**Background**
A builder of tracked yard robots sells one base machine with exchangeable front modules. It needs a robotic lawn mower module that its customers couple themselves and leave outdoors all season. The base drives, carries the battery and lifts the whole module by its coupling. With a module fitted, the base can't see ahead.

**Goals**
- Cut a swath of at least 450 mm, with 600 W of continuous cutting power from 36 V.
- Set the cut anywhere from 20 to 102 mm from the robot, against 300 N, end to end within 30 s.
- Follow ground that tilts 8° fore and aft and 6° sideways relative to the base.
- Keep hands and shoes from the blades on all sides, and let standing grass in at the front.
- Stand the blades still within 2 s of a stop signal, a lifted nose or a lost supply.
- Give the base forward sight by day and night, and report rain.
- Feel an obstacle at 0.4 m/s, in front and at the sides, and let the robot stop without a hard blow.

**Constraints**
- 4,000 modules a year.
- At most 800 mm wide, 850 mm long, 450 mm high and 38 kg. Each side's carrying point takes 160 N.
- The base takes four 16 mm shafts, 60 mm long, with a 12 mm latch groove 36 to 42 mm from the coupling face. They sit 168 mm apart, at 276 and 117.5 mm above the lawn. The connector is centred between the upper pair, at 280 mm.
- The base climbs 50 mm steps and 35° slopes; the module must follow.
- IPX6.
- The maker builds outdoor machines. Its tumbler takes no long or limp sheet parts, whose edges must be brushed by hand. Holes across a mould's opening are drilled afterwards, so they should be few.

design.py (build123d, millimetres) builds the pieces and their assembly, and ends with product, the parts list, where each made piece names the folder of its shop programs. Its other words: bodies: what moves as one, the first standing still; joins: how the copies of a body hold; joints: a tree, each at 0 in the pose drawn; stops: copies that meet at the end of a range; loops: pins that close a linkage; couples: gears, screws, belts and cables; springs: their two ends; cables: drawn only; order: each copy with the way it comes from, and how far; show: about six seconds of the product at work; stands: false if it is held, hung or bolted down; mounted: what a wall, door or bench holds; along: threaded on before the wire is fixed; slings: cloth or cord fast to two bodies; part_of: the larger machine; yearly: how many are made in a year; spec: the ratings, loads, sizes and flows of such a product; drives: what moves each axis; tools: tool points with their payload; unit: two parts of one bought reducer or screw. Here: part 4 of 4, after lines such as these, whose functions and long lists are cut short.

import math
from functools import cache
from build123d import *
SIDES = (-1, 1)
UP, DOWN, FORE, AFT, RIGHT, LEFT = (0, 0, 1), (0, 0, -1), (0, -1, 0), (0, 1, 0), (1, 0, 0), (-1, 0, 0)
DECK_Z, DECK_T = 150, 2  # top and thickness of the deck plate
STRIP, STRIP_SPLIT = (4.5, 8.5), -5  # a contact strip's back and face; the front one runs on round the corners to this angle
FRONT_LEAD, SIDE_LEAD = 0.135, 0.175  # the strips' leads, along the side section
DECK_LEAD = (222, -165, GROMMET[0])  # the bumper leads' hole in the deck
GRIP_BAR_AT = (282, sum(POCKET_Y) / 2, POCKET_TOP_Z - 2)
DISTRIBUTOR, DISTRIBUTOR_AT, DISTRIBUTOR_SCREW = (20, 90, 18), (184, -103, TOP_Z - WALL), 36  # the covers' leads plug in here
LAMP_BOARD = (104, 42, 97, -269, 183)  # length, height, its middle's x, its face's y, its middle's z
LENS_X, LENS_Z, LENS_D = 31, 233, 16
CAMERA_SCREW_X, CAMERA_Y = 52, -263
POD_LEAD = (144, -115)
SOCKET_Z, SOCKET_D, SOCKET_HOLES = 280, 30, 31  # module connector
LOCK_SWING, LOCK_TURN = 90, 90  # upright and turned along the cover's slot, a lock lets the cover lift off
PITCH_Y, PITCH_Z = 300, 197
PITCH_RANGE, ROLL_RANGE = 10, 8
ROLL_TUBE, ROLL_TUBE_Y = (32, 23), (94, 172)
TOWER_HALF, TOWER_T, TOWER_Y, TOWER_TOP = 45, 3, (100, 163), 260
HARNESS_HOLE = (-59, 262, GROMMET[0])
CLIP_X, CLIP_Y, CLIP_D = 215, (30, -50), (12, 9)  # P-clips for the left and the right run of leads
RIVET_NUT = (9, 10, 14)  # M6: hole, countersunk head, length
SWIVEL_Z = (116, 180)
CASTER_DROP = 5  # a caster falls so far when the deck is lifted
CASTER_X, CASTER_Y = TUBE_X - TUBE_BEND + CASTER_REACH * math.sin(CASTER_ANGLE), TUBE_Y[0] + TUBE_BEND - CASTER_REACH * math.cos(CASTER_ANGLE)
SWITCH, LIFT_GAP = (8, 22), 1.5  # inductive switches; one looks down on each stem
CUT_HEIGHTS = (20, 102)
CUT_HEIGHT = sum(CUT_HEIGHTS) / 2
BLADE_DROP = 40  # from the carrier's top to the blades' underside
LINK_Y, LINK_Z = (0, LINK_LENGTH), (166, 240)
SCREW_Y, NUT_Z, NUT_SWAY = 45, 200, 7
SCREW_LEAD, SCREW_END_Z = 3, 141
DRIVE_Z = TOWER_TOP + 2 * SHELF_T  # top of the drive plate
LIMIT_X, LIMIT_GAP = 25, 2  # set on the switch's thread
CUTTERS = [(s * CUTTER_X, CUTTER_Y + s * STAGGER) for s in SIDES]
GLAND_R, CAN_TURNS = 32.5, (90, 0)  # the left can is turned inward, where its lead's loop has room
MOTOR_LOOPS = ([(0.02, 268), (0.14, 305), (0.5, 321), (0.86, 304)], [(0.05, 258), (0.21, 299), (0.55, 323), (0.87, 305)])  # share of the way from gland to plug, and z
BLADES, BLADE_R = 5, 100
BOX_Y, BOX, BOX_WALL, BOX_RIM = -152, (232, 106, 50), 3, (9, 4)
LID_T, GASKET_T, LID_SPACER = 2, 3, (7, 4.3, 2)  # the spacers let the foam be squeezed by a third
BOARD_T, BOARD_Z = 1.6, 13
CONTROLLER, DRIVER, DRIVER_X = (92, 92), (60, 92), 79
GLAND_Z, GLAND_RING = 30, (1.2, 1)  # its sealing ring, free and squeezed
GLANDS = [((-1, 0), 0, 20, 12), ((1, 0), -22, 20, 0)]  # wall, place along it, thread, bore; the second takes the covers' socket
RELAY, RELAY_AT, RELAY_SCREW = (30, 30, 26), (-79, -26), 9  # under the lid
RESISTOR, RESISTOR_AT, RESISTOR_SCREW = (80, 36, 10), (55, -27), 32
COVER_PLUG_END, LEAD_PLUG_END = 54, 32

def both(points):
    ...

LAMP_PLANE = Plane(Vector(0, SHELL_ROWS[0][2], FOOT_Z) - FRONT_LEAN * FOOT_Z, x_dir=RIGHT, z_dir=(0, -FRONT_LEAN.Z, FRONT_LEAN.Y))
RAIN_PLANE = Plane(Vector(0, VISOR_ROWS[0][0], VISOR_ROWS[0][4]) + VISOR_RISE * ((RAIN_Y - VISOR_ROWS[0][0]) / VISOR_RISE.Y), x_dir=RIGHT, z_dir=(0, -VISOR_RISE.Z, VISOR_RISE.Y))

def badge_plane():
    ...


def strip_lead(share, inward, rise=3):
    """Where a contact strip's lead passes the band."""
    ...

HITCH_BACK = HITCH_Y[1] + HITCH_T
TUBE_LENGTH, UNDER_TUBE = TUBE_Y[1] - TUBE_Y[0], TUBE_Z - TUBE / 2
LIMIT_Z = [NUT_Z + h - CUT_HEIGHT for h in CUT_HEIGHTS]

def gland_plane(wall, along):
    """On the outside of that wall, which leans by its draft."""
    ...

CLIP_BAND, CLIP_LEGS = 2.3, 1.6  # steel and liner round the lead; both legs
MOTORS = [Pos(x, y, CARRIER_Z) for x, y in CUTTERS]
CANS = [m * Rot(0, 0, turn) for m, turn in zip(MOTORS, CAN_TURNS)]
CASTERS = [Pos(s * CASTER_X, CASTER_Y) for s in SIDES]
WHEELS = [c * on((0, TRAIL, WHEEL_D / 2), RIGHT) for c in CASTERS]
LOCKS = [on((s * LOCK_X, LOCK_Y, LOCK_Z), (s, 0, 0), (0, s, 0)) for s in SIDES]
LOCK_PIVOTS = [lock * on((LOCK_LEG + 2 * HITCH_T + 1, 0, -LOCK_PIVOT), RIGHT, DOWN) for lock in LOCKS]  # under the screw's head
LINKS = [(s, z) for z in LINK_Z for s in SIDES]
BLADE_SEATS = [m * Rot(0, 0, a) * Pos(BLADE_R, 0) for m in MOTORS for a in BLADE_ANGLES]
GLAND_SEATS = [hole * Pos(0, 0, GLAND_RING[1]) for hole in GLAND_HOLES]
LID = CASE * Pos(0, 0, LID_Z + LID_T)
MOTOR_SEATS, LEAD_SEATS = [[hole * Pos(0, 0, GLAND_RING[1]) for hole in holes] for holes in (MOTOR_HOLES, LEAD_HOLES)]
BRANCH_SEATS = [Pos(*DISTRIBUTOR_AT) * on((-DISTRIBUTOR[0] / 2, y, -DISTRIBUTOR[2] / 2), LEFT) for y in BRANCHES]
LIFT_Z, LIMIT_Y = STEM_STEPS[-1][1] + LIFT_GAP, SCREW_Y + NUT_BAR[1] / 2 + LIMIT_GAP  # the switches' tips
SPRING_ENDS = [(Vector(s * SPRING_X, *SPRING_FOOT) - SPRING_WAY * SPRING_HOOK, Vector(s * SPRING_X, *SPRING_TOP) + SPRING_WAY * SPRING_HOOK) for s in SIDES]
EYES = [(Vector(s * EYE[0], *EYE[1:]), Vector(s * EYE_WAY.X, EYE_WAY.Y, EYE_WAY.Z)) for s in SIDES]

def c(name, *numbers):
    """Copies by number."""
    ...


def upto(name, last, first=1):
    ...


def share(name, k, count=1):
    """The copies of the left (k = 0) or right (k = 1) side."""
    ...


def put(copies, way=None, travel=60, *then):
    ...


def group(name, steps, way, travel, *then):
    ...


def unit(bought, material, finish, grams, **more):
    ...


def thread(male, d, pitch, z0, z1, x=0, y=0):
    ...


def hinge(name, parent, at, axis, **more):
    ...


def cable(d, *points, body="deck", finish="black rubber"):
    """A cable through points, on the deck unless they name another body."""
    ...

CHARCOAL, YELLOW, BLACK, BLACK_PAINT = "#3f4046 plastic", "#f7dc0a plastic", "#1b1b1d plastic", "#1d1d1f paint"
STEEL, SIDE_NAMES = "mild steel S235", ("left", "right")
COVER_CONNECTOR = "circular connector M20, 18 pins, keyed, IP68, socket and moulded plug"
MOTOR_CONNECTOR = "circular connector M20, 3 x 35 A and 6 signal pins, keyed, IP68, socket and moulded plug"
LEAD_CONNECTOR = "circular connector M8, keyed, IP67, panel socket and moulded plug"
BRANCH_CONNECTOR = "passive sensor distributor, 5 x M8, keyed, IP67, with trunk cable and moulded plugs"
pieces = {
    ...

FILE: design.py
    "Harness grommet": unit("split rubber grommet for a 20 mm hole, 20 x 12, 2 mm panel", "rubber", "black rubber", 2, flexible=True),
    **{f"{n} clip": unit(f"rubber-lined cable clamp DIN 3016, {d} x 12, M5", "steel and EPDM", "zinc steel", 7) for n, d in zip(("Harness", "Lead"), CLIP_D)},
    "Rivet nut": unit("blind rivet nut M6, small countersunk head, sheet 0.5-3, steel", "steel", "zinc steel", 3.4, threads=[thread(False, 6, 1, -6, -RIVET_NUT[2])]),
    **{f"{n} socket": unit(name, "PA6 and plated copper", BLACK, 10, threads=[thread(True, 20, 1.5, 0, -9)]) for n, name in (("Cover", COVER_CONNECTOR), ("Motor", MOTOR_CONNECTOR))},
    **{f"{n} plug": unit(name, "PA6 and plated copper", BLACK, 22) for n, name in (("Cover", COVER_CONNECTOR), ("Motor", MOTOR_CONNECTOR))},
    "Lead socket": unit(LEAD_CONNECTOR, "nickel-plated brass and PA6", "nickel", 5, threads=[thread(True, 8, 1, 0, -8)]),
    **{f"{n} plug": unit(name, "TPU and plated copper", BLACK, 4) for n, name in (("Lead", LEAD_CONNECTOR), ("Branch", BRANCH_CONNECTOR))},
    "Cover distributor": unit(BRANCH_CONNECTOR, "PBT and plated copper", BLACK, 50, threads=[thread(False, 4, 0.7, 0, -8, 0, s * DISTRIBUTOR_SCREW) for s in SIDES]),
    "Motor gland": unit("cable gland M16 x 1.5, IP68", "PA6", BLACK, 6, threads=[thread(True, 16, 1.5, 0, -8)]),
    "Large gland": unit("cable gland M20 x 1.5, IP68", "PA6", BLACK, 10, threads=[thread(True, 20, 1.5, 0, -9)]),
    **{f"{size} gland ring": unit(f"flat sealing ring for glands M{d}, nbr", "rubber", "black rubber", 0.2) for size, d in (("Large", 20), ("Small", 16), ("Socket", 8))},
    "Large gland nut": unit("gland lock nut M20 x 1.5, DIN 46320", "nickel-plated brass", "nickel", 5.4, threads=[thread(False, 20, 1.5, 0, 3.5)]),
    **{f"{n} bush": unit("flanged plain bush 16 x 18 x 17, flange 24, plastic", "bearing polymer", "#d8cfa8 plastic", 2) for n in ("Pitch", "Swivel")},
    "Roll bush": unit("flanged plain bush 20 x 23 x 21.5, flange 30, plastic", "bearing polymer", "#d8cfa8 plastic", 4),
    "Link bush": unit("flanged plain bush 8 x 10 x 5.5, flange 15, plastic", "bearing polymer", "#d8cfa8 plastic", 0.4),
    "Shaft seal": unit("rotary shaft seal 15 x 26 x 7, type A, nbr", "rubber", "black rubber", 5.5),
    "Wave washer": unit("wave spring washer for bearing 6202, 34.6 x 29 x 0.4, 60 N", "spring steel", "bright steel", 0.878, flexible=True),
    "Key": unit("parallel key DIN 6885 A 4 x 4 x 12", "steel C45", "steel", 1.4),
    "Pin washer": unit("large washer ISO7093 M8, 24 x 2", "steel", "blackened steel", 6),
    "Spindle washer": unit("large washer ISO7093 M12, 37 x 3", "steel", "zinc steel", 22),
    "Hub washer": unit("thick washer 5.3 x 20 x 4, hardened", "steel", "zinc steel", 9),
    "Support washer": unit("support washer DIN 988 S 12 x 18 x 1.2, hardened", "spring steel", "steel", 1.3),
    "Band collar": unit("flanged spacer sleeve 5.3 x 7 x 3, flange 16", "stainless steel", "stainless steel", 1.1),
    "Hub lock washer": unit("wedge lock washer pair M5, 9 x 1.8", "steel", "zinc steel", 0.5),
    "Middle spacer": unit("spacer sleeve 8.2 x 12 x 14", "steel", "zinc steel", 7),
    "Boot spacer": unit("spacer sleeve 4.3 x 7 x 2.5", "steel", "zinc steel", 0.5),
    "Lid spacer": unit("spacer sleeve 4.3 x 7 x 2", "steel", "zinc steel", 0.4),
    "Bumper collar": unit("flanged spacer sleeve 4.3 x 6 x 2.5, flange 11", "stainless steel", "blackened steel", 0.6),
    "Side spacer": unit("spacer sleeve 8.2 x 12 x 6", "steel", "zinc steel", 3),
    "Axle bolt": unit("hexagon bolt with shank ISO 4014 M8 x 60", "steel", "zinc steel", 28, threads=[thread(True, 8, 1.25, -38, -60)]),
    "Spade screw": unit("spade head screw with collar M8 x 16, with thread locker", "steel", "blackened steel", 19, threads=[thread(True, 8, 1.25, 0, -16)]),
    "Trunnion screw": unit("low head cap screw DIN 7984 M6 x 12, 10.9", "steel", "blackened steel", 4.5, threads=[thread(True, 6, 1, 0, -12)]),
    "Blade bolt": unit("mower blade shoulder screw M4, shoulder 7 x 1.1, cross recess", "stainless steel", "stainless steel", 2, threads=[thread(True, 4, 0.7, 0, -5)]),
    **{f"{n} {ring} ring": unit(f"BEARING {size} 2RS", "bearing steel 100Cr6", "steel", round(grams * part, 1))
       for n, size, grams in (("Wheel", 608, 12), ("Screw", 6000, 19), ("Motor", 6202, 45)) for ring, part in (("outer", 0.75), ("inner", 0.25))},
    # Machine screws that have no lock nut or lock washer come with a patch of thread locker.
    **{n: {"bought": b, "finish": "blackened steel"} for n, b in {"Pin bolt": "ISO4017 M8x16", "Boot screw": "ISO7380 M4x10", "Lock bar": "ISO2338 4x50", "Lock pin": "ISO2338 3x10", "Connector screw": "ISO7380 M4x10", "Ring screw": "ISO7380 M4x10", "Pivot screw": "ISO7380 M5x16"}.items()},
    **{n: {"bought": b} for n, b in {
        "Handle screw": "ISO4762 M6x12", "Lock washer": "DIN137 M6", "Lock clip": "DIN6799 4", "Spindle nut": "ISO7040 M12", "Skirt screw": "ISO7380 M6x16", "Stem clip": "DIN6799 12",
        "Friction washer": "NYLON M5", "Pivot spring washer": "DIN137 M5", "Pivot nut": "ISO7040 M5", "Clinch nut": "CLINCH M4", "Deck nut": "CLINCH M5", "Clip screw": "ISO7380 M5x8", "Motor O-ring": "ORING 85x1.5",
        "Axle nut": "ISO7040 M8", "Link clip": "DIN6799 6", "Drive plate screw": "ISO4762 M5x10", "Coupling pin": "ISO2338 3x16", "Set screw": "ISO4026 M4x6", "Gearbox screw": "ISO4762 M4x45",
        "Nut screw": "ISO4762 M4x16", "Limit switch nut": "ISO4035 M8x1", "Tie screw": "ISO7380 M4x12", "Motor screw": "ISO4762 M5x16", "Hub screw": "ISO4762 M5x16", "Disc screw": "ISO7380 M5x10",
        "Blade nut": "CLINCH M4", "Guard screw": "ISO7380 M4x8", "Box screw": "TAPPING 4.2x9.5", "Board screw": "TAPPING 2.9x6.5", "Lid screw": "TAPPING 4.2x13", "Band screw": "ISO7380 M5x8",
        "Bumper screw": "TAPPING 4.2x16", "Shell screw": "TAPPING 5.5x22", "Cover screw": "TAPPING 4.2x16", "Fascia screw": "TAPPING 2.9x9.5",
        "Lift switch nut": "ISO4035 M8x1", "Lead socket nut": "ISO4035 M8x1", "Grip screw": "TAPPING 4.2x22", "Distributor screw": "ISO7380 M4x8"}.items()},
}


def each(k, **counts):
    return [copy for name, count in counts.items() for copy in share(name.replace("_", " "), k, count)]


FLANGE_SPACERS, RING_SPACERS = upto("Boot spacer", 6), upto("Boot spacer", 10, 7)
BODY_NUTS, TOP_NUTS, RING_NUTS = upto("Clinch nut", 6), upto("Clinch nut", 10, 7), upto("Clinch nut", 14, 11)
RIVET_NUTS = [c("Rivet nut", 1, 2, 3, 4, 9, 10), c("Rivet nut", 5, 6, 7, 8, 11, 12)]
BOX_GLANDS, LINK_NAMES = each(0, Large_gland=1, Cover_socket=1), ("lower links", "upper links")

bodies = {
    "hitch": each(0, Hitch_body=1, Hitch_top=1, Hitch_heel=1, Upper_spring_rod=1, Hitch_handle=1, Module_connector=1, Boot_frame=1, Connection_cover=1) + BODY_NUTS + TOP_NUTS + FLANGE_SPACERS
    + each(0, Hitch_shaft=4, Hitch_pin=2, Pin_washer=4, Spade_screw=2, Pin_bolt=2, Pitch_buffer=1, Relief_spring=2, Handle_screw=2, Connector_screw=4, Boot_screw=6)
    + each(0, Harness_plug=1, Lock_lug=2, Lock_catch=2, Pivot_screw=2, Friction_washer=2, Pivot_spring_washer=2, Pivot_nut=2),
    "pitch": each(0, Yoke_tube=1, Yoke_arm=2, Yoke_web=2, Roll_spindle=1, Lower_spring_rod=1, Pitch_bush=2, Spindle_washer=1, Spindle_nut=1),
    "deck": each(0, Deck_plate=1, Frame_tube=2, Tower=1, Bulkhead=1, Tower_cap=1, Deck_rib=2, Rib_tie=2, Crash_bar=1, Crash_bracket=2, Ramp_shoe=2, Deck_nut=12, Rivet_nut=12)
    + each(0, Caster_socket=2, Swivel_bush=4, Lift_bracket=2, Lift_switch=2, Lift_switch_nut=2)
    + each(0, Roll_housing=1, Roll_stop_pin=1, Roll_buffer=1, Roll_bush=2, Harness_grommet=1, Grommet=2, Harness_clip=2, Lead_clip=2, Clip_screw=4, Skid=2, Rear_guard=1, Skirt_screw=12)
    + each(0, Boot=1, Boot_ring=1, Ring_screw=4) + RING_NUTS + RING_SPACERS
    + each(0, Drive_plate=1, Switch_rail=1, Drive_plate_screw=4, Bearing_block=1, Screw_outer_ring=1, Height_motor=1, Gearbox_screw=4, Limit_switch=2, Limit_switch_nut=2) + each(1, Link_pin=2, Link_clip=4)
    + each(0, Electronics_box=1, Box_screw=4, Heat_pad=2, Controller_board=1, Driver_board=2, Board_screw=12, Cover_plug=1, Large_gland_ring=4, Large_gland_nut=4, Box_gasket=1, Lid_spacer=6, Box_lid=1, Lid_screw=6) + BOX_GLANDS
    + each(0, Motor_socket=2, Motor_plug=2, Lead_socket=9, Socket_gland_ring=9, Lead_socket_nut=9, Lead_plug=9, Cutter_relay=1, Braking_resistor=1, Sealing_screw=4)
    + each(0, Band_collar=8, Front_cushion=1, Side_cushion=2, Grip_bar=2, Grip_screw=4, Cover_distributor=1, Distributor_screw=2, Branch_plug=5, Rain_plug=1)
    + each(0, Band=1, Band_screw=8, Front_contact_strip=1, Left_contact_strip=1, Right_contact_strip=1, Front_bumper=1, Left_bumper=1, Right_bumper=1, Comb=1, Bumper_collar=16, Bumper_screw=16)
    + each(0, Shell=1, Shell_screw=4, Left_handle=1, Right_handle=1, Cover_screw=20, Fascia=1, Left_lens=1, Right_lens=1, Lamp_board=2, Camera_mask=1, Stereo_camera=1, Fascia_screw=6, Rain_sensor=1)
    + each(0, Hood=1, Nose_panel=1, Badge=1, Left_pod=1, Right_pod=1, Ultrasonic_sensor=2),
    "height": each(0, Nut_bar=1, Lead_nut=1, Screw_gaiter=1, Nut_screw=2, Trunnion_screw=2),
    "height screw": each(0, Lead_screw=1, Screw_inner_ring=1, Coupling=1, Coupling_pin=1, Set_screw=1, Height_motor_shaft=1),
    "carrier": each(0, Carrier_plate=1, Carrier_mast=1, Link_pin=2, Link_clip=4, End_shield=2, Motor_can=2, Stator=2, Windings=2, Hall_board=2, Motor_outer_ring=4, Wave_washer=2, Shaft_seal=2, Motor_gland=2,
                    Small_gland_ring=2, Tie_screw=8, Motor_screw=8, Blade_guard=1, Guard_screw=6) + upto("Motor O-ring", 2),
    **{name: each(k, Link=2, Link_tube=1, Link_bush=4) for k, name in enumerate(LINK_NAMES)},
    **{f"blade {k + 1}": each(k, Blade=1) for k in range(2 * BLADES)},
}
joints = [
    hinge("pitch", "hitch", (0, PITCH_Y, PITCH_Z), RIGHT, range=[-PITCH_RANGE, PITCH_RANGE], holds_by="load"),
    hinge("roll", "pitch", (0, sum(ROLL_TUBE_Y) / 2, PITCH_Z), AFT, moves="deck", range=[-ROLL_RANGE, ROLL_RANGE], holds_by="load"),
    {"name": "height", "type": "slide", "on": "deck", "moves": "height", "at": [0, SCREW_Y, NUT_Z], "axis": list(UP), "range": [h - CUT_HEIGHT for h in CUT_HEIGHTS]},
    hinge("height screw", "deck", (0, SCREW_Y, DRIVE_Z + 4), UP),
    *[hinge(name, "deck", (0, LINK_Y[1], z), RIGHT) for name, z in zip(LINK_NAMES, LINK_Z)],
    hinge("carrier", LINK_NAMES[0], (0, LINK_Y[0], LINK_Z[0]), RIGHT),
]
joins = [[a, b, how] for how, pairs in {
    "weld": [("Hitch body-1", x) for x in each(0, Hitch_top=1, Hitch_heel=1, Upper_spring_rod=1)] + [("Hitch top-1", x) for x in each(0, Hitch_shaft=2, Lock_lug=2, Lock_catch=2)]
    + [("Hitch heel-1", x) for x in share("Hitch shaft", 1, 2)] + [(f"Link tube-{k + 1}", x) for k in range(2) for x in share("Link", k, 2)] + [("Drive plate-1", "Switch rail-1")]
    + [(arm, x) for arm in upto("Yoke arm", 2) for x in each(0, Yoke_tube=1, Yoke_web=2, Lower_spring_rod=1)] + [("Roll spindle-1", x) for x in upto("Yoke web", 2)]
    + [("Deck plate-1", x) for x in each(0, Frame_tube=2, Tower=1, Bulkhead=1, Deck_rib=2, Caster_socket=2, Lift_bracket=2)] + [("Frame tube-1", "Frame tube-2"), ("Carrier plate-1", "Carrier mast-1")]
    + [("Tower-1", x) for x in each(0, Bulkhead=1, Tower_cap=1, Roll_housing=1, Roll_stop_pin=1, Rib_tie=2)] + [("Bulkhead-1", x) for x in each(0, Roll_housing=1, Roll_stop_pin=1, Deck_rib=2)]
    + [("Crash bar-1", x) for x in each(0, Crash_bracket=2, Ramp_shoe=2)],
    "press": [("Yoke tube-1", x) for x in upto("Pitch bush", 2)] + [("Roll housing-1", x) for x in upto("Roll bush", 2)] + [("Lead screw-1", "Screw inner ring-1"), ("Coupling-1", "Coupling pin-1"), ("Lead nut-1", "Screw gaiter-1")]
    + [(sheet, x) for sheet, nuts in (("Hitch body-1", BODY_NUTS), ("Hitch top-1", TOP_NUTS), ("Boot ring-1", RING_NUTS), ("Deck plate-1", upto("Deck nut", 12))) for x in nuts]
    + [(f"Link-{k + 1}", x) for k in range(len(LINKS)) for x in share("Link bush", k, 2)],
    "crimp": [(f"Frame tube-{k + 1}", x) for k, nuts in enumerate(RIVET_NUTS) for x in nuts],  # set with a riveting tool
    "glue": [("Fascia-1", x) for x in each(0, Left_lens=1, Right_lens=1, Camera_mask=1, Rain_sensor=1)] + [("Hood-1", "Badge-1"), ("Left pod-1", "Ultrasonic sensor-1"), ("Right pod-1", "Ultrasonic sensor-2")]
    + [("Band-1", x) for x in each(0, Front_cushion=1, Side_cushion=2)] + list(zip(each(0, Front_cushion=1, Side_cushion=2), each(0, Front_contact_strip=1, Left_contact_strip=1, Right_contact_strip=1)))
    + [("Electronics box-1", x) for x in upto("Heat pad", 2)] + [("Roll stop pin-1", "Roll buffer-1")],
}.items() for a, b in pairs]
for k, side in enumerate(SIDE_NAMES):
    bodies[f"{side} cutter"] = each(k, Rotor=1, Rotor_hub=1, Motor_shaft=1, Motor_inner_ring=2, Support_washer=1, Key=1, Cutter_hub=1, Hub_washer=1, Hub_lock_washer=1, Hub_screw=1, Disc=1, Disc_screw=4, Blade_nut=BLADES, Blade_bolt=BLADES)
    bodies[f"{side} caster"] = each(k, Caster_stem=1, Stem_clip=1, Caster_fork=1, Wheel_inner_ring=2, Middle_spacer=1, Side_spacer=2, Axle_bolt=1, Axle_nut=1)
    bodies[f"{side} wheel"] = each(k, Wheel_hub=1, Tyre=1, Wheel_outer_ring=2)
    bodies[f"{side} lever"] = each(k, Lock_lever=1, Lock_washer=1)
    bodies[f"{side} lock"] = each(k, Lock_stem=1, Lock_bar=1, Lock_pin=1, Lock_clip=1)
    joints += [
        hinge(f"{side} cutter", "carrier", MOTORS[k].position, UP),
        hinge(f"{side} caster", "deck", (CASTERS[k] * Pos(0, 0, sum(SWIVEL_Z) / 2)).position, UP, type="turn-slide", range={"slide": [-CASTER_DROP, 0], "turn": [-180, 180]}, holds_by="load"),
        hinge(f"{side} wheel", f"{side} caster", WHEELS[k].position, RIGHT),
        hinge(f"{side} lever", "hitch", LOCK_PIVOTS[k].position, (0, -SIDES[k], 0), range=[0, LOCK_SWING], after={f"{side} lock": LOCK_TURN}, holds_by=each(k, Friction_washer=1, Lock_lever=1)),
        hinge(f"{side} lock", f"{side} lever", LOCKS[k].position, (SIDES[k], 0, 0), range=[0, LOCK_TURN], holds_by=each(k, Lock_washer=1, Lock_stem=1)),
        *[hinge(f"blade {n + 1}", f"{side} cutter", (BLADE_SEATS[n] * Pos(0, 0, -BLADE_DROP)).position, UP) for n in range(k * BLADES, (k + 1) * BLADES)]]
    for host, how, guests in (("Caster_fork", "weld", {"Caster_stem": 1}), ("Caster_socket", "press", {"Swivel_bush": 2}), ("Wheel_hub", "press", {"Wheel_outer_ring": 2}), ("Wheel_hub", "overmould", {"Tyre": 1}),
                              ("Motor_shaft", "press", {"Rotor_hub": 1, "Motor_inner_ring": 2}), ("Rotor_hub", "glue", {"Rotor": 1}), ("Motor_can", "glue", {"Stator": 1}),
                              ("End_shield", "press", {"Shaft_seal": 1}), ("Disc", "press", {"Blade_nut": BLADES}), ("Lock_stem", "press", {"Lock_bar": 1, "Lock_pin": 1}), ("Crash_bracket", "weld", {"Ramp_shoe": 1}),
                              ("Frame_tube", "weld", {"Caster_socket": 1, "Crash_bracket": 1}), ("Deck_rib", "weld", {"Rib_tie": 1})):
        joins += [[*each(k, **{host: 1}), guest, how] for guest in each(k, **guests)]
    joins += [[*each(k, End_shield=1), each(k, Motor_outer_ring=2)[0], "press"]]  # the upper ring floats under its wave washer


def bearing(name, n):
    return c(f"{name} outer ring", n) + c(f"{name} inner ring", n)


def caster_steps(k):
    wheel = [put(each(k, Wheel_hub=1)), put(each(k, Tyre=1), RIGHT, 40), put(bearing("Wheel", 2 * k + 1), LEFT, 20), put(each(k, Middle_spacer=1), RIGHT, 30), put(bearing("Wheel", 2 * k + 2), RIGHT, 20)]
    fork = [put(each(k, Caster_fork=1)), put(each(k, Caster_stem=1), UP, 20), *group(f"wheel {k + 1}", wheel, DOWN, 80), put(each(k, Side_spacer=2), DOWN, 60), put(each(k, Axle_bolt=1), LEFT, 70), put(each(k, Axle_nut=1), RIGHT, 30)]
    lower, upper = each(k, Swivel_bush=2)
    return [put([lower], DOWN, 110), put([upper], UP, 18, (0, -40, 0)), *group(f"caster {k + 1}", fork, DOWN, 190), put(each(k, Stem_clip=1), LEFT, 30, (0, 0, 40)),
            put(each(k, Lift_switch=1), UP, 30), put(each(k, Lift_switch_nut=1), UP, 30)]


def motor_steps(k):
    rotor = [put(each(k, Motor_shaft=1)), put(each(k, Rotor_hub=1), UP, 70), put(each(k, Rotor=1), UP, 70), put(bearing("Motor", 2 * k + 1), DOWN, 50), put(bearing("Motor", 2 * k + 2), UP, 30)]
    shield = [put(each(k, End_shield=1)), put(each(k, Shaft_seal=1), DOWN, 20), put(share("Motor O-ring", k), UP, 20)]
    motor = [put(each(k, Motor_can=1)), put(each(k, Small_gland_ring=1), UP, 30), put(each(k, Motor_gland=1), UP, 30), put(each(k, Stator=1, Windings=1, Hall_board=1), DOWN, 70), put(each(k, Wave_washer=1), DOWN, 90),
             *group(f"rotor {k + 1}", rotor, DOWN, 90), *group(f"shield {k + 1}", shield, DOWN, 60), put(each(k, Tie_screw=4), DOWN, 30), put(each(k, Support_washer=1), DOWN, 30), put(each(k, Key=1), RIGHT, 70)]
    return [*group(f"motor {k + 1}", motor, UP, 260), put(each(k, Motor_screw=4), UP, 220)]


def cutter_steps(k):
    disc = [put(each(k, Disc=1)), put(each(k, Blade_nut=BLADES), UP, 20), put(each(k, Blade=BLADES), DOWN, 20), put(each(k, Blade_bolt=BLADES), DOWN, 20)]
    return [put(each(k, Cutter_hub=1), DOWN, 100), put(each(k, Hub_washer=1), DOWN, 80), put(each(k, Hub_lock_washer=1), DOWN, 80), put(each(k, Hub_screw=1), DOWN, 90), *group(f"disc {k + 1}", disc, DOWN, 80), put(each(k, Disc_screw=4), DOWN, 90)]


def link_steps(k):
    left, right = each(k, Link=2)
    frame = [put([left]), put(each(k, Link_tube=1), RIGHT, 20), put([right], RIGHT, 20), put(share("Link bush", 2 * k, 2), RIGHT, 15, (0, 0, 40)), put(share("Link bush", 2 * k + 1, 2), LEFT, 15, (0, 0, 40))]
    return group(LINK_NAMES[k], frame, FORE, 178, (0, 0, 220))


def skirt_steps(copy, screws, inward):
    return [put([copy], DOWN, 130), put(screws, DOWN, 25, tuple(Vector(inward) * 10), (0, 0, -110))]


def lock_steps(k):
    """The stem goes in turned, with its pin along the cover's slot."""
    aside, stem = group(f"lock {k + 1}", [put(each(k, Lock_stem=1)), put(each(k, Lock_bar=1), AFT, 50), put(each(k, Lock_pin=1), (0, -SIDES[k], 0), 20)], (SIDES[k], 0, 0), 8.8, (0, 0, 110))
    return [aside, {**stem, "turn": {"at": list(LOCKS[k].position), "axis": [SIDES[k], 0, 0], "angle": LOCK_TURN}}]


def lever_steps(k):
    out, back = (0, SIDES[k], 0), (0, -SIDES[k], 0)
    return [put(each(k, Friction_washer=1), UP, 30), put(each(k, Lock_lever=1), UP, 30), put(each(k, Pivot_screw=1), out, 60), put(each(k, Pivot_spring_washer=1), back, 60), put(each(k, Pivot_nut=1), back, 60)]


frame_steps = [
    put(c("Deck plate")), put(upto("Deck nut", 12), DOWN, 20), put(c("Frame tube", 1), DOWN, 40), put(c("Frame tube", 2), DOWN, 40), put(upto("Caster socket", 2), UP, 80),
    put(upto("Crash bracket", 2), FORE, 50), put(c("Crash bar"), FORE, 30), put(upto("Ramp shoe", 2), DOWN, 70), put(upto("Lift bracket", 2), UP, 40),
    put(c("Tower"), UP, 40), put(c("Bulkhead"), AFT, 80), put(upto("Deck rib", 2), UP, 120), put(c("Rib tie", 1), LEFT, 40), put(c("Rib tie", 2), RIGHT, 40),
    put(c("Roll housing"), AFT, 140), put(c("Roll stop pin"), AFT, 130), put(c("Tower cap"), UP, 60),
    put(upto("Rivet nut", 12), DOWN, 130),
    put(c("Roll bush", 1), FORE, 60), put(c("Roll bush", 2), AFT, 80), put(c("Roll buffer"), AFT, 60), put(c("Harness grommet"), AFT, 70), put(upto("Grommet", 2), UP, 70),
    put(upto("Harness clip", 2) + upto("Lead clip", 2), UP, 30), put(upto("Clip screw", 4), UP, 30),
    *caster_steps(0), *caster_steps(1),
    *skirt_steps("Skid-1", upto("Skirt screw", 4), RIGHT), *skirt_steps("Skid-2", upto("Skirt screw", 8, 5), LEFT), *skirt_steps("Rear guard-1", upto("Skirt screw", 12, 9), FORE)]
band_steps = [
    put(c("Band")), put(each(0, Front_cushion=1, Side_cushion=2), UP, 90), put(each(0, Front_contact_strip=1, Left_contact_strip=1, Right_contact_strip=1), UP, 90),
    put(c("Front bumper"), FORE, 90), put(c("Left bumper"), (-0.92, 0.39, 0), 180), put(c("Right bumper"), (0.92, 0.39, 0), 180)]
bumper_steps = [put(upto("Bumper collar", 16), DOWN, 70), put(c("Comb"), DOWN, 70), put(upto("Bumper screw", 16), DOWN, 70)]
yoke_steps = [
    put(c("Yoke tube")), put(c("Yoke arm", 1), LEFT, 90), put(upto("Yoke web", 2), UP, 70), put(c("Yoke arm", 2), RIGHT, 90), put(c("Lower spring rod"), RIGHT, 190), put(c("Roll spindle"), FORE, 110),
    put(c("Pitch bush", 1), LEFT, 30), put(c("Pitch bush", 2), RIGHT, 30), put(c("Pitch buffer"), RIGHT, 250)]
boot_steps = [put(c("Boot ring")), put(RING_NUTS, AFT, 20)]
hitch_steps = [
    put(c("Hitch body")), put(BODY_NUTS, AFT, 80), put(c("Upper spring rod"), RIGHT, 260), put(c("Hitch heel"), AFT, 30), *group("top", [put(c("Hitch top")), put(TOP_NUTS, FORE, 70)], UP, 90),
    put(upto("Hitch shaft", 4), AFT, 30), put(each(0, Lock_lug=2, Lock_catch=2), UP, 30), *lever_steps(0), *lever_steps(1),
    put(c("Hitch handle"), UP, 30), put(upto("Handle screw", 2), DOWN, 220), put(c("Module connector"), AFT, 70), put(upto("Connector screw", 4), AFT, 70),
    *group("yoke", yoke_steps, AFT, 330), put(upto("Hitch pin", 2), RIGHT, 270),
    put(c("Pin washer", 1, 3), LEFT, 20), put(c("Pin washer", 2, 4), RIGHT, 20), *[put(each(k, Spade_screw=1, Pin_bolt=1), (s, 0, 0), 30) for k, s in enumerate(SIDES)],
    put(upto("Relief spring", 2), FORE, 210),  # stretched and hooked over the rods
    *group("boot", [put(c("Boot")), *group("boot ring", boot_steps, AFT, 110), put(RING_SPACERS, FORE, 20)], FORE, 200),
    put(FLANGE_SPACERS, FORE, 200), put(c("Boot frame"), FORE, 200), put(upto("Boot screw", 6), FORE, 200)]
screw_steps = [put(c("Lead screw")), put(bearing("Screw", 1), UP, 30), put(c("Coupling"), UP, 30), put(c("Coupling pin"), RIGHT, 30)]
nut_steps = [put(c("Nut bar")), put(c("Lead nut"), DOWN, 30), put(upto("Nut screw", 2), DOWN, 30), put(c("Screw gaiter"), DOWN, 30)]
drive_steps = [
    put(c("Drive plate")), put(c("Switch rail"), DOWN, 20), *group("screw", screw_steps, UP, 140), put(c("Bearing block"), UP, 50), put(c("Height motor") + c("Height motor shaft"), UP, 30), put(upto("Gearbox screw", 4), DOWN, 140),
    put(c("Set screw"), FORE, 30), *group("nut", nut_steps, DOWN, 90), put(upto("Limit switch", 2), AFT, 110), put(upto("Limit switch nut", 2), AFT, 110)]
lid_steps = [
    put(c("Box lid")), put(upto("Large gland ring", 4, 3) + upto("Socket gland ring", 9), UP, 20), put(each(0, Motor_socket=2, Lead_socket=9), UP, 30), put(upto("Large gland nut", 4, 3) + upto("Lead socket nut", 9), DOWN, 30),
    put(each(0, Cutter_relay=1, Braking_resistor=1), DOWN, 30), put(upto("Sealing screw", 4), UP, 30)]

box_steps = [  # the main harness is fitted to the box here; all other leads plug in from outside
    put(c("Electronics box")), put(upto("Heat pad", 2), UP, 60), put(c("Controller board") + upto("Driver board", 2), UP, 60), put(upto("Board screw", 12), UP, 60), put(upto("Large gland nut", 2), UP, 50),
    *[put([name], gland_plane(*g[:2]).z_dir, 40) for names in (upto("Large gland ring", 2), BOX_GLANDS) for name, g in zip(names, GLANDS)],
    put(c("Box gasket"), UP, 20), put(upto("Lid spacer", 6), UP, 20), *group("lid", lid_steps, UP, 50), put(upto("Lid screw", 6), UP, 30)]
plug_steps = [  # the covers' two plugs go in while the covers are held above the deck, on their loops
    put(c("Harness plug"), FORE, 8, (0, 0, -50), (0, 110, 0)), put(each(0, Motor_plug=2, Lead_plug=9), UP, 140), put(c("Cover plug"), GLAND_SEATS[1].z_axis.direction, 15, (0, 0, 180))]
handle_steps = [[put(c(f"{side.title()} handle")), put(each(k, Grip_bar=1), DOWN, 60), put(each(k, Grip_screw=2), DOWN, 60)] for k, side in enumerate(SIDE_NAMES)]
fascia_steps = [
    put(c("Fascia")), put(c("Left lens") + c("Right lens"), -LAMP_PLANE.z_dir, 90), put(c("Camera mask"), FORE, 30), put(c("Rain sensor"), RAIN_PLANE.z_dir, 20), put(upto("Lamp board", 2), AFT, 60),
    put(c("Stereo camera"), AFT, 70), put(upto("Fascia screw", 6), AFT, 60), put(c("Rain plug"), -RAIN_PLANE.z_dir, 110)]
hood_steps = [
    put(c("Hood")), put(c("Badge"), badge_plane().z_dir, 80), put(c("Left pod") + c("Right pod"), UP, 120), put(upto("Cover screw", 20, 17), DOWN, 60),
    *[put(c("Ultrasonic sensor", k + 1), way, 120) for k, (at, way) in enumerate(EYES)]]
shell_steps = [
    put(c("Shell")), *group("left handle", handle_steps[0], UP, 120), *group("right handle", handle_steps[1], UP, 120),
    put(c("Cover distributor"), DOWN, 120), put(upto("Distributor screw", 2), UP, 30), *group("fascia", fascia_steps, FORE, 90), put(upto("Cover screw", 16, 13), AFT, 30, (0, 0, -90)),
    put(c("Nose panel"), UP, 30), *group("hood", hood_steps, UP, 80), put(upto("Cover screw", 12), DOWN, 130), put(upto("Branch plug", 5), LEFT, 12, (0, 0, -120))]

# Supply: 36 V from the base's fused battery through the module connector, 17 A rated and 69 A peak, on the main harness (2 x 6 mm2, CAN, enable, a shielded video pair) to the box.
# The cutter relay passes it to the drivers' link. Its coil holds only while the base's stop button (the enable core), both lift switches and the controller all allow it; stop and lift act without software.
# Dropped, or without power, the relay cuts the supply and lays the link on the braking resistor. The cutters feed that through their bridges' diodes (65 A at first, 330 J) and stand in 1.5 s; nothing flows back to the battery.
# Each driver board takes the link through a 30 A fuse (8.5 A; 35 A for half a second at most) and feeds one cutter's phases, Hall sensors and thermistor through its motor lead and plug.
# The controller makes 12 V (3 A) for relay, camera, lamps and sensors and 3.3 V for itself; its bridge chops 36 V to 24 V for the height motor, limits it to 1.14 A (1000 N), and stops when the enable core opens.
# Its accelerometer drops the relay when the deck tilts past 40 degrees. It reads each bumper strip against its end resistor, so that a broken lead counts as a collision.
# Height motor with encoder, limit and lift switches, bumper strips and camera each have an M8 plug on the box's lid; the camera's video pair runs on from there to the base.
# Lamps, rain and ultrasonic sensors plug into the distributor under the shell. Its trunk and the camera's lead have loops of 0.4 m, on which the covers lift off.
# The limit switches trip 8 mm before the ends of the height's range, and the encoder counts the rest.
# Water drains through the covers: every electric part outside the box is sealed or coated itself.
GZ, BOARD_TOP, LID_TOP = DECK_Z + GLAND_Z, DECK_Z + BOARD_Z + BOARD_T, LID.position.Z


def beside(points, x=0, y=0, z=0):
    return [(p[0] + x, p[1] + y, p[2] + z) for p in points]


def along(seat, *places):
    return [tuple((seat * Pos(0, 0, z)).position) for z in places]


def clipped(k):
    """The straight run through the P-clips of one side."""
    return [(SIDES[k] * CLIP_X, y, DECK_Z + CLIP_D[k] / 2 + CLIP_BAND) for y in (CLIP_Y[0] + 20, CLIP_Y[0] + 6, CLIP_Y[1] - 6, CLIP_Y[1] - 20)]


RIGHT_RUN = [(135, 128, 168), (198, 98, 159), *clipped(1), (222, -105, 170), (222, -140, 200), (195, -178, 216)]


def to_lid(k, d=3):
    """Along the lid from its nearer end, and down into a plug."""
    x, y, z = along(LEAD_SEATS[k], LEAD_PLUG_END)[0]
    s, r = (-1 if k < 3 else 1), 4 * d
    lane = (y - 2 * r - 12, LID_TOP + 6 + 4 * abs(k - 4))
    return [(s * 135, *lane), (x + s * 30, *lane), (x + s * 3, y - 2 * r - 2, z), (x, y - r, z + r + 2), (x, y, z + 2), (x, y, z)]


def to_branch(k):
    """From under the hood into a plug on the distributor."""
    x, y, z = along(BRANCH_SEATS[k], LEAD_PLUG_END)[0]
    return [(x - 18, y - 16, z), (x - 3, y, z), (x, y, z)]


def motor_lead(can, seat, loop):
    """A standing loop from the can's gland to its plug; it bends on four diameters or more at every cutting height."""
    gland = can * Pos(0, -GLAND_R)
    rise, *bow = [(*tuple(gland.position + (seat.position - gland.position) * share)[:2], z) for share, z in loop]
    return [*[("carrier", p) for p in (*along(gland, 56, 115), rise)], *bow, *along(seat, COVER_PLUG_END + 4, COVER_PLUG_END)]


def bumper_lead(share, s, shift):
    """Over the cushion, through the band, close under the hoop and up through the deck."""
    x, y, d = DECK_LEAD
    run = [tuple(strip_lead(share, inward, rise)[0]) for inward, rise in ((-STRIP[0], 6), (2, 7), (15, 7), (27, 24))]
    run += [(275, y - 22 + 2 * shift, UNDER_TUBE - 3), (245, y - 8 + shift, UNDER_TUBE - 2), (x, y + shift, DECK_Z - 12), (x, y + shift, DECK_Z + 8), (x - 14, y - 20 + shift, 196)]
    return [(s * x, y, z) for x, y, z in run]


def plug(x, y, board_x=0, rises=(12, 6)):
    """The way down into a plug at that place on a board."""
    return [(board_x + x, BOX_Y + y, BOARD_TOP + rise) for rise in rises]


def inside(start, x, y, board_x=0, rise=6):
    """From a terminal under the lid to one on a board."""
    end = Vector(plug(x, y, board_x, (rise,))[0])
    return [start, (*tuple((2 * Vector(start) + end) / 3)[:2], end.Z + 2), tuple(end)]


def driver_supply(side):
    """From the controller's outlet to a driver's inlet, in a bow over the link capacitor."""
    start, end = [Vector(plug(*place, (16,))[0]) for place in ((side * 38, 28.6, 0), (0, 40, side * DRIVER_X))]
    return [tuple(start + (end - start) * share + (0, 0, rise)) for share, rise in ((0, 0), (0.12, 6), (0.5, 13), (0.88, 6), (1, 0))]


RELAY_FOOT, RESISTOR_FOOT = [(x + size[0] / 2 * way, BOX_Y + y, LID_TOP - LID_T - size[2] + 4) for (x, y), size, way in ((RELAY_AT, RELAY, 1), (RESISTOR_AT, RESISTOR, -1))]
SOCKET_PLUGS = ((40, -18), (31.5, -27), (-3, -39), (-11, -39), (5, -39), (31.5, -21), (-40, -28), (-40, -22), (38, 8))  # on the controller, for each of the lid's sockets
UNDER_BENCH = [(126, -232, 194), (138, -212, 200), (142, -196, 228), (132, -172, 246)]

cables = [
    # The main harness hangs in a bow under the left spring, 55 mm longer than the float ever needs.
    cable(12, ("hitch", (0, HITCH_BACK - 28, SOCKET_Z)), ("hitch", (0, HITCH_BACK - 32, SOCKET_Z)), ("hitch", (-4, 262, 258)), ("pitch", (-36, 258, 233)), ("pitch", (-70, 230, 243)), (-65, 192, 259),
          (HARNESS_HOLE[0], TOWER_Y[1], HARNESS_HOLE[1]), (-70, 130, 254), (-125, 106, 222), (-190, 92, 176), *clipped(0), (-205, -122, 170), (-174, BOX_Y + 2, GZ), (-142, BOX_Y, GZ), (-100, BOX_Y, GZ),
          (-62, BOX_Y + 8, GZ + 5), (-40, BOX_Y + 26, GZ + 5), *plug(-26.6, 38, 0, (10,))),
    *[cable(9, *motor_lead(*places)) for places in zip(CANS, MOTOR_SEATS, MOTOR_LOOPS)],
    cable(5, (8, SCREW_Y + 96, 320), (24, SCREW_Y + 96, 320), (58, 140, 295), (78, 132, 225), *beside(RIGHT_RUN, z=1.9), *to_lid(8, 5)),
    *[cable(3, (LIMIT_X, LIMIT_Y + SWITCH[1], z), (LIMIT_X, LIMIT_Y + SWITCH[1] + 1, z), (34 + s, 95, z + 10), (39, 92 + 2 * s, 257), (45, 92 + 2 * s, 276), (64, 108 + 2 * s, 274), (84 + 2 * s, 124, 225),
            *beside(RIGHT_RUN, 2 * s, 0, -2.2), *to_lid(k)) for s, z, k in zip(SIDES, LIMIT_Z, (6, 7))],
    *[cable(3, *along(caster, LIFT_Z + SWITCH[1], LIFT_Z + SWITCH[1] + 2), (s * (CASTER_X - 9), CASTER_Y + 9, 228), (s * 170, -200, 226), *to_lid(k)) for s, caster, k in zip(SIDES, CASTERS, (1, 5))],
    *[cable(3, *bumper_lead(share, s, shift), *to_lid(k)) for share, s, shift, k in ((FRONT_LEAD, 1, -2, 3), (SIDE_LEAD, 1, 2, 4), (SIDE_LEAD, -1, 0, 2))],
    cable(5, (34, CAMERA_Y + 17, LENS_Z), (36, CAMERA_Y + 22, LENS_Z), (58, -230, 232), (80, -235, 223), (82, -236, 204), (60, -234, 172), (0, -232, 164), (-120, -230, 164), (-160, -212, 185), (-160, -188, 214), *to_lid(0, 5)),
    cable(7, (DISTRIBUTOR_AT[0], DISTRIBUTOR_AT[1] + DISTRIBUTOR[1] / 2, 249), (DISTRIBUTOR_AT[0], -48, 249), (200, -5, 243), (205, 35, 240), (205, 63, 212), (205, 35, 184), (205, -60, 182), (205, -140, 180),
          *along(GLAND_SEATS[1], COVER_PLUG_END + 6, COVER_PLUG_END)),
    cable(3, *along(RAIN_PLANE.location, -16, -18), (14, -232, 230), (50, -228, 222), (74, -231, 226), (87, -234, 212), (96, -234, 196), *UNDER_BENCH, *to_branch(0)),
    cable(3, (LAMP_BOARD[2], LAMP_BOARD[3] - 2, 202), (LAMP_BOARD[2], LAMP_BOARD[3] - 2, 214), (92, -256, 226), (87, -242, 213), (96, -240, 194), *beside(UNDER_BENCH, 4, 0, -2), *to_branch(1)),
    cable(3, (-LAMP_BOARD[2], LAMP_BOARD[3] - 2, 202), (-LAMP_BOARD[2], LAMP_BOARD[3] - 2, 214), (-90, -256, 226), (-84, -241, 213), (-70, -244, 192), (0, -246, 190), (100, -246, 188), *beside(UNDER_BENCH, 8, 0, -4), *to_branch(2)),
    cable(3, tuple(EYES[1][0] - EYES[1][1] * 20), (*POD_LEAD, 302), (*POD_LEAD, 285), (128, -118, 268), *to_branch(4)),
    cable(3, tuple(EYES[0][0] - EYES[0][1] * 20), *[(-POD_LEAD[0], POD_LEAD[1], z) for z in (302, 285)], (-125, -145, 274), (-80, -162, 280), (70, -162, 280), (112, -140, 266), *to_branch(3)),
    # Inside the box: sockets to boards, power and bus to each driver, and the relay's supply, link, coil and brake leads.
    *[cable(3, *inside(along(seat, -8)[0], *place)) for seat, place in zip(LEAD_SEATS, SOCKET_PLUGS)],
    *[cable(3, *inside(along(GLAND_SEATS[1], -9)[0], x, -39)) for x in (-30, -20, 13, 22, 30)],
    *[cable(d, *inside(along(seat, -9)[0], *place, s * DRIVER_X)) for s, seat in zip(SIDES, MOTOR_SEATS) for d, place in ((6, (3, 26)), (3, (-0.5, -41.5)))],
    *[cable(5, *driver_supply(s)) for s in SIDES],
    *[cable(3, *inside(plug(s * 40, -7)[-1], 14.5, -41.5, s * DRIVER_X)) for s in SIDES],
    *[cable(d, *inside(start, *place, rise=rise)) for d, start, place, rise in ((5, RELAY_FOOT, (-13.3, 38), 10), (5, RELAY_FOOT, (0, 38), 10), (3, RELAY_FOOT, (40, -28), 6), (4, RESISTOR_FOOT, (24, 38), 10))],
    cable(4, RELAY_FOOT, tuple((Vector(RELAY_FOOT) + Vector(RESISTOR_FOOT)) / 2), RESISTOR_FOOT),
]

product = {
    "name": "Robotic lawn mower module",
    "yearly": 4000,
    "part_of": "tracked yard robot",
    "stands": False,
    "mounted": upto("Hitch shaft", 4),  # the base latches the shafts; upper and lower pair take the deck's moment either way
    "pieces": pieces,
    "bodies": bodies,
    "joins": joins,
    "joints": joints,
    "stops": [{"joint": "pitch", "at": s * PITCH_RANGE, "between": ["Yoke arm-1", "Pitch buffer-1"]} for s in SIDES] + [{"joint": "roll", "at": s * ROLL_RANGE, "between": ["Yoke web-1", "Roll buffer-1"]} for s in SIDES]
    + [{"joint": f"{side} {joint}", "at": at, "between": between} for k, side in enumerate(SIDE_NAMES) for joint, at, between in (
        ("lever", 0, [*each(k, Lock_stem=1), "Connection cover-1"]), ("lever", LOCK_SWING, [*each(k, Lock_lever=1), "Hitch top-1"]),
        ("lock", 0, each(k, Lock_pin=1, Lock_catch=1)), ("lock", LOCK_TURN, each(k, Lock_pin=1, Lock_catch=1)),
        ("caster.slide", 0, [*each(k, Caster_stem=1), each(k, Swivel_bush=2)[0]]), ("caster.slide", -CASTER_DROP, [*each(k, Stem_clip=1), each(k, Swivel_bush=2)[1]]))],
    "loops": [{"between": [LINK_NAMES[1], "carrier"], "at": [0, LINK_Y[0], LINK_Z[1]], "axis": list(RIGHT)},
              {"type": "slot", "between": ["carrier", "height"], "at": [0, SCREW_Y, NUT_Z], "axis": list(RIGHT), "along": list(AFT)}],  # the carrier's weight keeps the windows' tops on the trunnions
    "couples": [{"follows": "height screw", "drive": "height", "ratio": -360 / SCREW_LEAD, "between": ["Lead screw-1", "Lead nut-1"], "unit": True}],
    "springs": [{"copy": f"Relief spring-{k + 1}", "from": ["pitch", list(foot)], "to": ["hitch", list(top)]} for k, (foot, top) in enumerate(SPRING_ENDS)],
    "slings": [["Boot-1", "hitch", "deck"]],  # a rubber bellows, clamped to both
    "drives": [{"joint": "height", "by": ["Height motor-1", "Height motor shaft-1"], "rated": 500, "peak": 1000, "speed": 4, "brake": False}]
    + [{"joint": f"{side} cutter", "by": each(k, Stator=1, Rotor=1), "rated": 0.95, "peak": 4, "speed": 18000, "brake": False} for k, side in enumerate(SIDE_NAMES)],
    "tools": [{"on": f"Disc-{k + 1}", "at": [x, y, CUT_HEIGHT], "payload_kg": 0} for k, (x, y) in enumerate(CUTTERS)],
    "cables": cables,
    "order": [
        *frame_steps, *group("band", band_steps, UP, 270), put(upto("Band collar", 8), UP, 170), put(upto("Band screw", 8), UP, 170), *bumper_steps,
        *group("hitch", hitch_steps, AFT, 220), put(c("Spindle washer"), FORE, 400), put(c("Spindle nut"), FORE, 400), put(upto("Ring screw", 4), FORE, 460),
        *group("carrier", [put(c("Carrier plate")), put(c("Carrier mast"), UP, 30)], DOWN, 270), *link_steps(0), *link_steps(1),
        put(upto("Link pin", 4), RIGHT, 420), put(upto("Link clip", 8), UP, 20, (0, 14, 0), (0, 0, 200)),
        *group("height drive", drive_steps, UP, 220), put(upto("Drive plate screw", 4), UP, 90), put(c("Trunnion screw", 1), LEFT, 330), put(c("Trunnion screw", 2), RIGHT, 330),
        *motor_steps(0), *motor_steps(1), *group("box", box_steps, UP, 200), put(upto("Box screw", 4), DOWN, 170), *plug_steps,
        *group("covers", shell_steps, UP, 260), put(upto("Shell screw", 4), DOWN, 180), put(c("Blade guard"), DOWN, 120), put(upto("Guard screw", 6), DOWN, 120), *cutter_steps(0), *cutter_steps(1),
        # In use the cover lifts off over the locks, swung up and turned along its slots; here it goes on before their stems
        put(c("Connection cover"), UP, 160), put(upto("Lock washer", 2), AFT, 130),
        *lock_steps(0), *lock_steps(1), put(upto("Lock clip", 2), UP, 60)],
    "show": [
        {"light": True, "seconds": 0.4},
        {"move": {"height": -35, "left cutter": 720, "right cutter": -720}, "seconds": 1.4},
        {"move": {"left cutter": 2160, "right cutter": -2160, "left wheel": 720, "right wheel": 720, "pitch": -6}, "seconds": 1.4, "steady": True},
        {"move": {"left cutter": 3240, "right cutter": -3240, "left wheel": 1260, "right wheel": 1260, "roll": 6, "left caster.turn": 40, "right caster.turn": 40}, "seconds": 1.1, "steady": True},
        {"move": {"left cutter": 4320, "right cutter": -4320, "height": 41, "pitch": -9, "roll": -6, "left caster.turn": -40, "right caster.turn": -40}, "seconds": 1.4},
        {"move": {"height": 0, "pitch": 0, "roll": 0, "left caster.turn": 0, "right caster.turn": 0}, "seconds": 1}],
    "spec": {
        "size": [691, 745, 406], "grams": 32200, "volts": 36, "watts": 600, "ip": 6,  # IPX6
        "work": [{"drive": "height", "by": "motor", "out": "height", "travel": CUT_HEIGHTS[1] - CUT_HEIGHTS[0], "newtons": 300, "rated": 500}],
        "loads": [{"on": f"Grip bar-{k + 1}", "newtons": 160, "way": list(UP), "at": list(at)} for k, at in enumerate(both([GRIP_BAR_AT]))]},
}
